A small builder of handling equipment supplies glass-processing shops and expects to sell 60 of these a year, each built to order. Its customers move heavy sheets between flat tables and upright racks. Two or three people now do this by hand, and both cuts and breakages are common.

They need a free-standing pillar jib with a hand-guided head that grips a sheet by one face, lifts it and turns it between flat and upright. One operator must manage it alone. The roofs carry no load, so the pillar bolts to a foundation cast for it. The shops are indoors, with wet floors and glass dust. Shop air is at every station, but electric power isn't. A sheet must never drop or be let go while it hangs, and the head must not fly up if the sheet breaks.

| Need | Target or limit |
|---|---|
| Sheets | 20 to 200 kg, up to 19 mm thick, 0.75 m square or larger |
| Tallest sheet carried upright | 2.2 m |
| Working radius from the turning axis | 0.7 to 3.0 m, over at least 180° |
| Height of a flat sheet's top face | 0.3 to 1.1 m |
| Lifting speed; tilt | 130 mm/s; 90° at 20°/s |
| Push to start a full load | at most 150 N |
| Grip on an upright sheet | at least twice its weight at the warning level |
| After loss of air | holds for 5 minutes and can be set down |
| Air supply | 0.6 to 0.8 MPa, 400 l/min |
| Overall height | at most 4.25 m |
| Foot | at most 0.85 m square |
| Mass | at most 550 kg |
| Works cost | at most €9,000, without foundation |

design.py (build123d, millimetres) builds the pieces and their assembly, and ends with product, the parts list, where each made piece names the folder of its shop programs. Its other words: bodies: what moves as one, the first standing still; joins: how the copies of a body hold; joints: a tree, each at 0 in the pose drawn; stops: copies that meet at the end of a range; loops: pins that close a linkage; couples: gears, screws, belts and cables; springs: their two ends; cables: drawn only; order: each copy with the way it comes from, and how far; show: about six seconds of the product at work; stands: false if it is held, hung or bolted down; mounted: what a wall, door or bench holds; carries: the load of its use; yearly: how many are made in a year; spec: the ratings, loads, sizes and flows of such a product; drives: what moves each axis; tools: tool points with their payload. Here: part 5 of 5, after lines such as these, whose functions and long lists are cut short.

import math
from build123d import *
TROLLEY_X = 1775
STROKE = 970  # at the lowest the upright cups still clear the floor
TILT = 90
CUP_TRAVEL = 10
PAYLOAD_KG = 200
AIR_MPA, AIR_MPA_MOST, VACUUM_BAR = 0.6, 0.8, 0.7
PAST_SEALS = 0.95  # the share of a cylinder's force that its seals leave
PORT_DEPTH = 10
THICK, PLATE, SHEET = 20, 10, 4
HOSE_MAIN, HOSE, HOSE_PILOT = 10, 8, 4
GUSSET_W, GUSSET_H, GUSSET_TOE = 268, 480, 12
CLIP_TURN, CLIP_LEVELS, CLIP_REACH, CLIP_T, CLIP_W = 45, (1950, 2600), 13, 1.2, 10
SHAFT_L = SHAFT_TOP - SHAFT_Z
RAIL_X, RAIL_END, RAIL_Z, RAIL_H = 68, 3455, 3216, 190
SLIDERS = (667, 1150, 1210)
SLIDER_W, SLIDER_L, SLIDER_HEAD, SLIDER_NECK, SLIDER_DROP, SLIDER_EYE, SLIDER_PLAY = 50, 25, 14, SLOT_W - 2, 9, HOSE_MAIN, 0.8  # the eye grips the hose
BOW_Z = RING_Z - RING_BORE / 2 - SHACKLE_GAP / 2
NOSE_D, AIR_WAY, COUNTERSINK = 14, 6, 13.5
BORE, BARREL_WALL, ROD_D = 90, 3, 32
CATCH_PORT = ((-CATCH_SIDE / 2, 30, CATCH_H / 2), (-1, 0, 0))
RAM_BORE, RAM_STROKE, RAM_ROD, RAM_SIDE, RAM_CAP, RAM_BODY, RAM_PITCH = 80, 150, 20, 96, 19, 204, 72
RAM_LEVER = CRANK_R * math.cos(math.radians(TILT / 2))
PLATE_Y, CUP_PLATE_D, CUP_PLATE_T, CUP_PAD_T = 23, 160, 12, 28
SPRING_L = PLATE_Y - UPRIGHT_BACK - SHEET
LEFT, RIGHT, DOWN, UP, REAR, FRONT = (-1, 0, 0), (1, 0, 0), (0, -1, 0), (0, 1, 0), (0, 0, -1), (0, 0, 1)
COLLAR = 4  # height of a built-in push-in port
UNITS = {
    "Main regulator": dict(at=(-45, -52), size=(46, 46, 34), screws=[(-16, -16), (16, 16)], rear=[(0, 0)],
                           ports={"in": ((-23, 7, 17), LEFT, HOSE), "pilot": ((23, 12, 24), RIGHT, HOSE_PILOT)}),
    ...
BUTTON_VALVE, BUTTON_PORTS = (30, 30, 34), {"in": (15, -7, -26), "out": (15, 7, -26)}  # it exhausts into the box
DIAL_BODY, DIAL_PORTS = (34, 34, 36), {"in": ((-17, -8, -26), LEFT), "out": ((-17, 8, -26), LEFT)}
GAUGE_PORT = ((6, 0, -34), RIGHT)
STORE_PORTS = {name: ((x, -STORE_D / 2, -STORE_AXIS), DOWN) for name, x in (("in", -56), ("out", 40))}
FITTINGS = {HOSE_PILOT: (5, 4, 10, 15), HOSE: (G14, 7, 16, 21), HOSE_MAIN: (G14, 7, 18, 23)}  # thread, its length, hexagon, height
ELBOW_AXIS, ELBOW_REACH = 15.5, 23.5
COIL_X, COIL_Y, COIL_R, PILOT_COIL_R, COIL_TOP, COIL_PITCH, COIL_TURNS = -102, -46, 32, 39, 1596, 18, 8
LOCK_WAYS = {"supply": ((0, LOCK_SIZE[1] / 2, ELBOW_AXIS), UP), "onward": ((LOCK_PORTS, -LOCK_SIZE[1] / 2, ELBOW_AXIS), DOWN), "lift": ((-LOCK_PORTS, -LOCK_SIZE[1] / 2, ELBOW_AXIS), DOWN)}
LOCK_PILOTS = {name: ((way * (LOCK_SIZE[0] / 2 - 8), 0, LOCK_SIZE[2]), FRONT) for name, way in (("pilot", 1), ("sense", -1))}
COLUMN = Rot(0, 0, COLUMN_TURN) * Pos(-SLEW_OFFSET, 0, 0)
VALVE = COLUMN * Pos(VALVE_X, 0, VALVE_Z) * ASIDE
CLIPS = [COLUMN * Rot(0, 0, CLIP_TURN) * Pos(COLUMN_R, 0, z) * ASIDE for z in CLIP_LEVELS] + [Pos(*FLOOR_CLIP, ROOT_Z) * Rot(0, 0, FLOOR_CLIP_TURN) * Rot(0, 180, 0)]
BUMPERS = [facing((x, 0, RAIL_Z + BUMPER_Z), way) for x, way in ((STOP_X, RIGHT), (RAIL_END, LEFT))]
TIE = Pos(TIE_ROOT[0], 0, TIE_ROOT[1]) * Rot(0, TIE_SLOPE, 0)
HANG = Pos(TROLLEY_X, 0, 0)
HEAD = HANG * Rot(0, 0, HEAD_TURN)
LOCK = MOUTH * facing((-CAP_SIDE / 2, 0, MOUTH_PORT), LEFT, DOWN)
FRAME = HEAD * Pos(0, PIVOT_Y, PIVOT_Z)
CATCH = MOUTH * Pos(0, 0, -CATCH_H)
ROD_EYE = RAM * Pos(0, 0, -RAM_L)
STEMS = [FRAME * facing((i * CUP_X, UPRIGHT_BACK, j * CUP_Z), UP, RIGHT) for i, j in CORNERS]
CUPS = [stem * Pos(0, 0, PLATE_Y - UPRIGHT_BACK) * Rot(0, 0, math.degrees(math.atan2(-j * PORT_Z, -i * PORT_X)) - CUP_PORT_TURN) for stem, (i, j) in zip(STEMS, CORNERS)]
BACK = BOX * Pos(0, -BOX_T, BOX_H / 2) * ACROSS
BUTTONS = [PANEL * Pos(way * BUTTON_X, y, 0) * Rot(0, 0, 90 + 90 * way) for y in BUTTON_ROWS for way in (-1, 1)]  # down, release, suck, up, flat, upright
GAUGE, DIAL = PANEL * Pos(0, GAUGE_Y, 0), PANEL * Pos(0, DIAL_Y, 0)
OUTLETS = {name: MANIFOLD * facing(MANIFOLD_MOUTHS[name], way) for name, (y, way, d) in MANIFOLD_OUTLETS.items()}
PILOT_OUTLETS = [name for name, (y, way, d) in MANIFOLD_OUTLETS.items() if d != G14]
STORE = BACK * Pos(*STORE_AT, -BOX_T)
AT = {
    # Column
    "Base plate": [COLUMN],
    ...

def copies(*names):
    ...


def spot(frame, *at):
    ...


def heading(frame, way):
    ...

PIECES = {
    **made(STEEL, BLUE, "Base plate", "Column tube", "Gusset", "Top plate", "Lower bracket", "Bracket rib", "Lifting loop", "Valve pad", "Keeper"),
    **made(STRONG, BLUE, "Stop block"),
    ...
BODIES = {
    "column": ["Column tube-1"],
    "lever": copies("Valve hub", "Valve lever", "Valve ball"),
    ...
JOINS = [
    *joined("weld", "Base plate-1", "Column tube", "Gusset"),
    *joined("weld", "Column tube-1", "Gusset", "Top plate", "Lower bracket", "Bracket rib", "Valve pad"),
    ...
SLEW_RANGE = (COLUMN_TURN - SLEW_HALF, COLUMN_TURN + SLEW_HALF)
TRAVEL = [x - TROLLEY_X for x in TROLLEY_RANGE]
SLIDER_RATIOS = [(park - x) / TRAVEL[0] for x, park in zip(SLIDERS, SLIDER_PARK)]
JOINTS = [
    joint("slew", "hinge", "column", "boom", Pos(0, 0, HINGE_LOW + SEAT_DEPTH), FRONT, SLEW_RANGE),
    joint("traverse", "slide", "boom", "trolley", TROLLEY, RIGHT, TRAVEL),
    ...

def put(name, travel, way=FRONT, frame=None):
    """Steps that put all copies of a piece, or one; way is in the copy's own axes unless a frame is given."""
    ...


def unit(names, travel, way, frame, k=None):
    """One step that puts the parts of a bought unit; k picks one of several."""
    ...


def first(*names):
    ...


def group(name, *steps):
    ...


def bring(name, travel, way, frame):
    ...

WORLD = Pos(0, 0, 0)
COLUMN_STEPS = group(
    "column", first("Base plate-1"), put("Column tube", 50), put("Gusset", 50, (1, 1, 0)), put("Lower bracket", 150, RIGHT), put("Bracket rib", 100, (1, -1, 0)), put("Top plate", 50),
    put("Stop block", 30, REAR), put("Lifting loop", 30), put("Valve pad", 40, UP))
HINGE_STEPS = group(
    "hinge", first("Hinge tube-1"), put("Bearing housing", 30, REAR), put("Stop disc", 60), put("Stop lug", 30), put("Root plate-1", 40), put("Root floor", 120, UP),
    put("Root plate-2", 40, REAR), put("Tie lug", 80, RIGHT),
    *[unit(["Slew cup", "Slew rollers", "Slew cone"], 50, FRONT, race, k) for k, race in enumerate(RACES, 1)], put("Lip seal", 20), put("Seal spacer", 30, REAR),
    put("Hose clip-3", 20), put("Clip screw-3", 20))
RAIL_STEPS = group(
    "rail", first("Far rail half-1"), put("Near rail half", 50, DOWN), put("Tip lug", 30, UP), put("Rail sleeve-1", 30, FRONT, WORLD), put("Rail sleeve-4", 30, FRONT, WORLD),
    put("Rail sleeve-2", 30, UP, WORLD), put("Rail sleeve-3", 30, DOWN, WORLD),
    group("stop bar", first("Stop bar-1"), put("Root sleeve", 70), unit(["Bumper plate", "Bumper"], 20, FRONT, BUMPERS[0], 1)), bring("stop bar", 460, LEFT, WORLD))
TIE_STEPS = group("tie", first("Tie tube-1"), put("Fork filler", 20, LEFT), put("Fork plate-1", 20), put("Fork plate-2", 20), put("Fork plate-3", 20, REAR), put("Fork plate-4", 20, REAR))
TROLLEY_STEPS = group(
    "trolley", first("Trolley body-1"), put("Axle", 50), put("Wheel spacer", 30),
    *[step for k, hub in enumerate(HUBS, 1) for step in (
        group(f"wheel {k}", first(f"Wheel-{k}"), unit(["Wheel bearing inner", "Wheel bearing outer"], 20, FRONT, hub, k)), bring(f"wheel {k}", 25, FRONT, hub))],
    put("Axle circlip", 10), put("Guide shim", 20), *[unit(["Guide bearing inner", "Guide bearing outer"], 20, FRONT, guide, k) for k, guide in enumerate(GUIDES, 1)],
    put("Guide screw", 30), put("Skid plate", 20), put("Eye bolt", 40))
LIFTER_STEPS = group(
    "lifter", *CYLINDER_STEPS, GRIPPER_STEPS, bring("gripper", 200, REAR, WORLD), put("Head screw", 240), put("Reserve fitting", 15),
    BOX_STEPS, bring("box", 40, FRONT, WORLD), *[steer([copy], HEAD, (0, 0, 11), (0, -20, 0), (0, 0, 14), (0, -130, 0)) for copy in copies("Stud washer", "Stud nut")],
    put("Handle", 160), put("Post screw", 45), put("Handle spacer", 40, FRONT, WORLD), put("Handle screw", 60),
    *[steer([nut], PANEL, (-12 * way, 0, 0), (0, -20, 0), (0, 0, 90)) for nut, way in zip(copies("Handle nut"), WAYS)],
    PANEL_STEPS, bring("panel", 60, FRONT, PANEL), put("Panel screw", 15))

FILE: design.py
ORDER = [step for steps in (
    first(*copies("Anchor")), COLUMN_STEPS, bring("column", 100, FRONT, WORLD), *[put(copy, GUSSET_H + 40) for copy in copies("Anchor washer", "Anchor nut")],
    unit(["Hand valve", "Valve hub", "Valve lever", "Valve ball"], 30, FRONT, VALVE), put("Valve screw", 60), put("Valve fitting", 15), put("Regulator bracket", 30, RIGHT), put("Bracket screw", 20),
    group("filter", first(*copies("Filter regulator", "Filter bowl", "Filter knob", "Filter gauge")), put("Filter elbow", 15), put("Filter fitting", 15)), bring("filter", 70, REAR, WORLD),
    put("Filter nut", 70), put("Hose clip-1", 20), put("Hose clip-2", 20), put("Clip screw-1", 20), put("Clip screw-2", 20),
    HINGE_STEPS, bring("hinge", 200, RIGHT, WORLD), put("Slew shaft", SHAFT_L + 10), put("Slew washer", 40), put("Slew nut", 40), put("Grease nipple", 15),
    put("Keeper washer", 15), put("Keeper", 65), put("Keeper screw", 35),
    RAIL_STEPS, bring("rail", 200, RIGHT, WORLD), unit(["Turnbuckle", "Turnbuckle eye", "Turnbuckle nut"], 100, RIGHT, TIE), TIE_STEPS, bring("tie", 80, FRONT, WORLD),
    put("Root shim", 110, UP), *[put(shim, 60, RIGHT, TIE * Rot(0, 40, 0)) for shim in copies("Eye shim")[:2]], *[put(shim, 50, FRONT, WORLD) for shim in copies("Eye shim")[2:]],
    put("Bolt washer", 20), put("Root bolt", 150), put("Lug bolt", 75), put("Fork bolt", 100), put("Bolt nut", 35),
    *[put(slider, RAIL_END - x + 30) for slider, x in zip(copies("Hose slider"), SLIDERS)], TROLLEY_STEPS, bring("trolley", RAIL_END - TROLLEY_X + 120, RIGHT, WORLD),
    group("end cap", first("End cap-1"), unit(["Bumper plate", "Bumper"], 20, FRONT, BUMPERS[1], 2)), bring("end cap", 40, RIGHT, WORLD), put("End cap bolt", 40),
    [{"put": ["Shackle-1"], "turn": {"at": spot(HANG, 0, 0, BOW_Z), "axis": list(RIGHT), "angle": 90}, "path": [[0, 0, 9], [0, -140, 0]]}],
    LIFTER_STEPS, bring("lifter", 80, REAR, WORLD), put("Shackle pin", 75), put("Shackle nut", 25), put("Split pin", 35)) for step in steps]


# ---- Hoses
def station(body, frame, at, way):
    return [body, spot(frame, *at), heading(frame, way)]


def mouth(body, frame, at, way):
    """A hose's end in a port that opens along way."""
    return station(body, frame, Vector(at) - Vector(way), way)


def straight_end(body, name, k=1, tube=HOSE):
    return mouth(body, AT[name][k - 1], (0, 0, FITTINGS[tube][3]), FRONT)


def elbow_end(body, name, k=1):
    return mouth(body, AT[name][k - 1], (ELBOW_REACH, 0, ELBOW_AXIS), RIGHT)


def port_end(body, frame, at, way):
    return mouth(body, frame, Vector(at) + Vector(way) * COLLAR, way)


def unit_end(name, which):
    return port_end("head", AT[name][0], *UNITS[name]["ports"][which][:2])


def outlet_end(name):
    return straight_end("head", "Pilot fitting", PILOT_OUTLETS.index(name) + 1, HOSE_PILOT)


def wall_pilot_end(k):
    return straight_end("head", "Wall pilot fitting", k, HOSE_PILOT)


def button_end(name, which):
    return port_end("head", BUTTONS[["down", "release", "suck", "up", "flat", "upright"].index(name)], BUTTON_PORTS[which], RIGHT)


def via(body, frame, *points):
    """Points along a hose's way; each takes its direction from its neighbours."""
    return [[body, spot(frame, *at), None] for at in points]


def hose(d, finish, start, *rest):
    """A hose from one port to another, by way of lists of stations."""
    *ways, end = rest
    through = [start, *[list(point) for way in ways for point in way], [end[0], end[1], [-v for v in end[2]]]]
    for before, here, after in zip(through, through[1:], through[2:]):
        if here[2] is None:
            a, b = Vector(here[1]) - Vector(before[1]), Vector(after[1]) - Vector(here[1])
            here[2] = heading(WORLD, a.normalized() * b.length + b.normalized() * a.length)
    return {"d": d, "finish": finish, "through": through}


def clipped(body, k, way=UP):
    return [station(body, CLIPS[k - 1], (-CLIP_REACH, 0, HOSE_MAIN / 2 + 0.2 + CLIP_T), way)]


def through_slider(k):
    return [station(f"slider {k}", WORLD, (SLIDERS[k - 1] + x, 0, RAIL_Z - SLIDER_DROP), RIGHT) for x in (-SLIDER_L / 2, SLIDER_L / 2)]


def coil(radius, lower, first_quarter, last_quarter):
    """One tube of the coil, by quarter turns from the top."""
    return [station("head", HEAD * Pos(COIL_X, COIL_Y, COIL_TOP - lower - COIL_PITCH * k / 4) * Rot(0, 0, 90 * k), (radius, 0, 0), (0, 2 * math.pi * radius, -COIL_PITCH))
            for k in range(first_quarter, last_quarter + 1)]


def pilot_coil(k):
    """The three pilot tubes lie round the twin tube, bonded to it."""
    return coil(PILOT_COIL_R, k * COIL_PITCH / 3, 2, 4 * COIL_TURNS - 5)


def behind(*points):
    return via("head", HEAD, *points)


def inside(*points):
    return via("head", BACK, *points)


def pilot(start, *rest):
    return hose(HOSE_PILOT, BLUE_HOSE, start, *rest)


RED_HOSE, PALE_HOSE, BLUE_HOSE, GREY_HOSE = "#d9544f plastic", "#e8e4dc plastic", "#3c78c8 plastic", "#8a8a8e plastic"
# Supply: shop air, 0.6 to 0.8 MPa, some 400 l/min; hand valve (the stop: it dumps the supply), filter regulator, red hose, swivel, lock valve, coil, distributor.
# Each button but "down" and "release", the dial, the load valve and the air store have their own feed from the distributor.
# Vacuum, -60 to -72 kPa: ejector with non-return valve, reserve tube, suction valve (buttons "suck" and "release"), filter, both cross bars, four cups.
# Lift cylinder: main regulator, coil, lock valve with its throttle. The regulator's pilot pressure is the empty regulator's, which balances the bare head;
# the selector gives it the dial's only while "up" is held and the vacuum is good, and springs back.
# The load valve senses the cylinder's pressure: under 0.11 MPa, with no sheet hanging, it gives "landed" air, and above that "carrying" air from the store.
# The shuttle valve opens the lock valve on "landed", "up" or "down": a carried sheet moves only while a button is held.
# Tilt cylinder: tilt valve, two throttles; buttons "flat" and "upright".
# Sensors: the gauge and the vacuum switch hang on the filter; below 60 kPa the switch blocks "up" and, while a sheet hangs, whistles.
# The tubes between panel and back wall are long enough to draw the panel 70 mm out and unplug it.
CABLES = [
    hose(HOSE_MAIN, PALE_HOSE, straight_end("column", "Valve fitting", 1, HOSE_MAIN), via("column", COLUMN, (160, 32, 1758), (126, 75, 1870)), clipped("column", 1), clipped("column", 2),
         via("column", COLUMN, (130, 85, 2778)), elbow_end("column", "Filter elbow")),
    hose(HOSE_MAIN, RED_HOSE, straight_end("column", "Filter fitting", 1, HOSE_MAIN), via("boom", WORLD, (63, -13, 2877), (201, -52, 2990), (256, -76, 3124)), clipped("boom", 3),
         via("boom", WORLD, (190, 65, 3115), (264, 27, 2954), (405, 6, 2947), (493, 1, 3075), (560, 1, 3170)), through_slider(1), via("slider 2", WORLD, (980, -1, 3150)), through_slider(2),
         via("slider 3", WORLD, (1211, -35, 3176), (1243, -107, 3080), (1232, -47, 2965), (1196, 21, 3079), (1155, 27, 3171)), through_slider(3),
         via("trolley", WORLD, (1271, 21, 3151), (1243, 40, 2991), (1300, 23, 2903), (1429, 34, 3047), (1494, 0, 3108), (1534, -80, 2981), (1505, -22, 2853), (1541, 50, 2920), (1620, 29, 2989)),
         straight_end("hanger", "Swivel fitting", 1, HOSE_MAIN)),
    hose(HOSE, PALE_HOSE, elbow_end("barrel", "Cap elbow"), port_end("barrel", LOCK, *LOCK_WAYS["supply"])),
    hose(HOSE, PALE_HOSE, port_end("barrel", LOCK, *LOCK_WAYS["onward"]), coil(COIL_R, 0, 1, 4 * COIL_TURNS + 2), straight_end("head", "Wall fitting", 1)),
    hose(HOSE, PALE_HOSE, port_end("barrel", LOCK, *LOCK_WAYS["lift"]), behind((-70, 16, 1615)), coil(COIL_R, COIL_PITCH / 2, 2, 4 * COIL_TURNS + 2), straight_end("head", "Wall fitting", 2)),
    *[hose(HOSE, BLUE_HOSE, straight_end("head", "Distributor fitting", k), unit_end(name, "in")) for k, name in enumerate(("Main regulator", "Ejector", "Tilt valve"), 1)],
    hose(HOSE, GREY_HOSE, unit_end("Ejector", "vacuum"), inside((-12, -35, 61)), straight_end("head", "Reserve fitting", 1)),
    hose(HOSE, GREY_HOSE, straight_end("head", "Reserve fitting", 2), inside((90, -15, 18)), unit_end("Suction valve", "in")),
    hose(HOSE, GREY_HOSE, unit_end("Suction valve", "out"), unit_end("Vacuum filter", "in")),
    hose(HOSE, PALE_HOSE, straight_end("head", "Wall fitting", 3), behind((84, -84, 1563)), elbow_end("ram", "Throttle", 1)),
    hose(HOSE, PALE_HOSE, straight_end("head", "Wall fitting", 4), behind((114, -69, 1565)), elbow_end("ram", "Throttle", 2)),
    hose(HOSE, GREY_HOSE, straight_end("head", "Wall fitting", 5), behind((25, -80, 1386), (-102, -54, 1364), (-174, 14, 1354)), elbow_end("frame", "Bar elbow", 1)),
    hose(HOSE, GREY_HOSE, straight_end("head", "Wall fitting", 6), behind((64, -76, 1409), (-13, -41, 1377), (-148, 36, 1347)), elbow_end("frame", "Bar elbow", 2)),
    *[hose(HOSE, GREY_HOSE, straight_end("frame", "Bar fitting", k), elbow_end(f"cup {k}", "Cup elbow", k)) for k in range(1, len(CUPS) + 1)],
    pilot(port_end("barrel", LOCK, *LOCK_PILOTS["pilot"]), pilot_coil(0), wall_pilot_end(5)),
    pilot(port_end("barrel", CATCH, *CATCH_PORT), behind((-124, -9, 1595)), pilot_coil(1), behind((-24, -110, 1491)), wall_pilot_end(4)),
    pilot(port_end("barrel", LOCK, *LOCK_PILOTS["sense"]), pilot_coil(2), wall_pilot_end(2)),
    pilot(wall_pilot_end(1), behind((-104, -131, 1543)), port_end("head", STORE, *STORE_PORTS["in"])),
    pilot(port_end("head", STORE, *STORE_PORTS["out"]), behind((26, -129, 1518)), wall_pilot_end(3)),
    pilot(outlet_end("empty"), unit_end("Empty regulator", "in")),
    pilot(unit_end("Empty regulator", "out"), inside((-28, 45, 17)), unit_end("Selector", "empty")),
    pilot(outlet_end("dial"), inside((-71, -60, 36), (-74, -76, 57), (-75, -71, 87)), port_end("head", DIAL, *DIAL_PORTS["in"])),
    pilot(port_end("head", DIAL, *DIAL_PORTS["out"]), inside((-57, 4, 92), (-47, 58, 82), (-46, 59, 81)), unit_end("Selector", "loaded")),
    pilot(unit_end("Selector", "out"), inside((-2, 27, 23)), unit_end("Main regulator", "pilot")),
    pilot(outlet_end("up"), inside((-70, 45, 73), (-22, 7, 102), (17, -2, 98)), button_end("up", "in")),
    pilot(button_end("up", "out"), inside((54, 7, 82), (40, 48, 82), (41, 52, 81)), unit_end("Vacuum switch", "in")),
    pilot(unit_end("Vacuum switch", "out"), unit_end("Selector", "up")),
    pilot(unit_end("Vacuum switch", "out 2"), inside((49, 1, 41), (50, -3, 40)), unit_end("Shuttle valve", "up")),
    pilot(outlet_end("load"), inside((-61, -71, 41), (-49, -71, 44)), unit_end("Load valve", "in")),
    pilot(unit_end("Load valve", "landed 2"), inside((23, -32, 50)), unit_end("Shuttle valve", "landed")),
    pilot(unit_end("Load valve", "carrying"), inside((34, -5, 69), (18, 26, 61), (-22, 50, 58)), button_end("down", "in")),
    pilot(button_end("down", "out"), inside((-33, 76, 67), (-3, 21, 75), (16, -1, 77)), unit_end("Shuttle valve", "down")),
    pilot(unit_end("Load valve", "carrying 2"), inside((53, -5, 51), (57, 8, 51)), unit_end("Vacuum switch", "whistle")),
    pilot(outlet_end("suck"), inside((-45, 3, 30), (-40, 2, 39), (-43, -1, 66)), button_end("suck", "in")),
    pilot(button_end("suck", "out"), inside((-18, 3, 86), (13, -4, 91), (88, -21, 100)), unit_end("Suction valve", "suck")),
    pilot(unit_end("Load valve", "landed"), inside((22, -46, 81), (30, 16, 85), (41, 48, 77)), button_end("release", "in")),
    pilot(button_end("release", "out"), inside((61, 28, 80), (89, -1, 73), (91, -1, 72)), unit_end("Suction valve", "release")),
    pilot(outlet_end("flat"), inside((-89, -14, 95), (-84, -15, 96), (-67, -36, 96)), button_end("flat", "in")),
    pilot(button_end("flat", "out"), inside((-28, -25, 58), (-25, -22, 58), (25, 19, 83)), unit_end("Tilt valve", "flat")),
    pilot(outlet_end("upright"), inside((-94, -20, 86), (-17, -10, 70), (16, -21, 69)), button_end("upright", "in")),
    pilot(button_end("upright", "out"), inside((54, -43, 95), (61, 15, 89), (63, 17, 87)), unit_end("Tilt valve", "upright")),
    pilot(unit_end("Vacuum filter", "switch"), unit_end("Vacuum switch", "vacuum")),
    pilot(unit_end("Vacuum filter", "gauge"), inside((44, -64, 47), (60, -17, 79), (62, -2, 78)), port_end("head", GAUGE, *GAUGE_PORT)),
]

LIFT_N = PAST_SEALS * math.pi / 4 * (BORE**2 - ROD_D**2)  # for each MPa
TILT_NM = PAST_SEALS * math.pi / 4 * (RAM_BORE**2 - RAM_ROD**2) * RAM_LEVER / 1000


def flow(bar, inlet, outlet):
    """An air passage between two fittings."""
    return {"of": "air", "bar": bar, "in": spot(inlet, 0, 0, -PORT_DEPTH + 1), "out": spot(outlet, 0, 0, -PORT_DEPTH + 1), "bore": AIR_WAY - 1}


product = {
    "name": "Pillar jib glass manipulator",
    "yearly": 60,
    "pieces": PIECES,
    "bodies": BODIES,
    "joins": JOINS,
    "joints": JOINTS,
    "stops": [
        *[{"joint": "slew", "at": end, "between": [f"Stop lug-{k}", "Stop block-1"]} for k, end in zip((2, 1), SLEW_RANGE)],
        *[{"joint": "traverse", "at": end, "between": ["Trolley body-1", f"Bumper-{k}"]} for k, end in zip((1, 2), TRAVEL)],
        {"joint": "lift", "at": -STROKE, "between": ["Piston-1", "Cushion ring-1"]},
        {"joint": "lift", "at": 0, "between": ["Cushion ring-2", "Top cap-1"]},
        *[{"joint": f"cup {k} yield", "at": end, "between": [f"{name}-{k}", f"Stem guide-{k}"]} for k in range(1, len(CUPS) + 1) for end, name in ((0, "Cup stem"), (CUP_TRAVEL, "Cup disc"))],
    ],
    "loops": [{"between": ["ram rod", "frame"], "at": spot(ROD_EYE, 0, 0, 0), "axis": heading(HEAD, RIGHT)}],
    "couples": [{"follows": f"slider {k} run", "drive": "traverse", "ratio": ratio, "cable": True} for k, ratio in enumerate(SLIDER_RATIOS, 1)],
    "springs": [{"copy": f"Cup spring-{k}", "from": ["frame", spot(stem, 0, 0, SHEET)], "to": [f"cup {k}", spot(stem, 0, 0, SHEET + SPRING_L)]} for k, stem in enumerate(STEMS, 1)],
    "cables": CABLES,
    "order": ORDER,
    "drives": [
        # The lock valve traps the air, so that the head can't sink, and its throttle sets the speed; the rod lock keeps the head from rising
        {"joint": "lift", "by": ["Barrel-1", "Piston-1"], "rated": round(LIFT_N * AIR_MPA, -1), "peak": round(LIFT_N * AIR_MPA_MOST, -1), "speed": 130, "brake": True},
        # Rated where it is weakest: pulling, at either end. The rated sheet asks 145 N m upright, and as much flat when it is gripped 75 mm off its centre
        {"joint": "tilt", "by": ["Tilt cylinder-1", "Tilt rod-1"], "rated": round(TILT_NM * AIR_MPA), "peak": round(TILT_NM * AIR_MPA_MOST), "speed": 20},
    ],
    "tools": [{"on": "Cross bar-1", "at": spot(FRAME, 0, PLATE_Y + CUP_PLATE_T + CUP_PAD_T, 0), "payload_kg": PAYLOAD_KG}],
    "carries": [{"on": copies("Cup disc"), "newtons": round(PAYLOAD_KG * 9.81)}],
    "show": [
        {"move": {"slew": 25, "swing": 0, "traverse": 900, "swivel": -42, "tilt": TILT, "lift": -300}, "seconds": 1.5},
        {"move": {"lift": -850, **{f"cup {k} yield": CUP_TRAVEL for k in range(1, len(CUPS) + 1)}}, "seconds": 1},
        {"move": {"lift": -100, **{f"cup {k} yield": 0 for k in range(1, len(CUPS) + 1)}}, "seconds": 1},
        {"move": {"slew": -65, "swing": 0, "traverse": -500, "swivel": 70, "tilt": 0}, "seconds": 2},
        {"move": {"lift": -450}, "seconds": 0.8},
        {"move": {"slew": 0, "swing": 0, "traverse": 0, "swivel": 0, "lift": 0}, "seconds": 1.5},
    ],
    "stands": False,
    "mounted": copies("Base plate", "Anchor"),
    "spec": {
        "grams": 487000,
        "loads": [{"in": "Barrel-1", "bar": 10 * AIR_MPA_MOST}],
        "flows": [
            flow(10 * AIR_MPA, AT["Swivel fitting"][0], AT["Cap elbow"][0]),
            flow(10 * AIR_MPA, AT["Wall fitting"][0], OUTLETS["main"]),
            flow(-VACUUM_BAR, *AT["Reserve fitting"]),
            flow(-VACUUM_BAR, AT["Bar fitting"][0], AT["Bar elbow"][0]),
        ],
    },
}
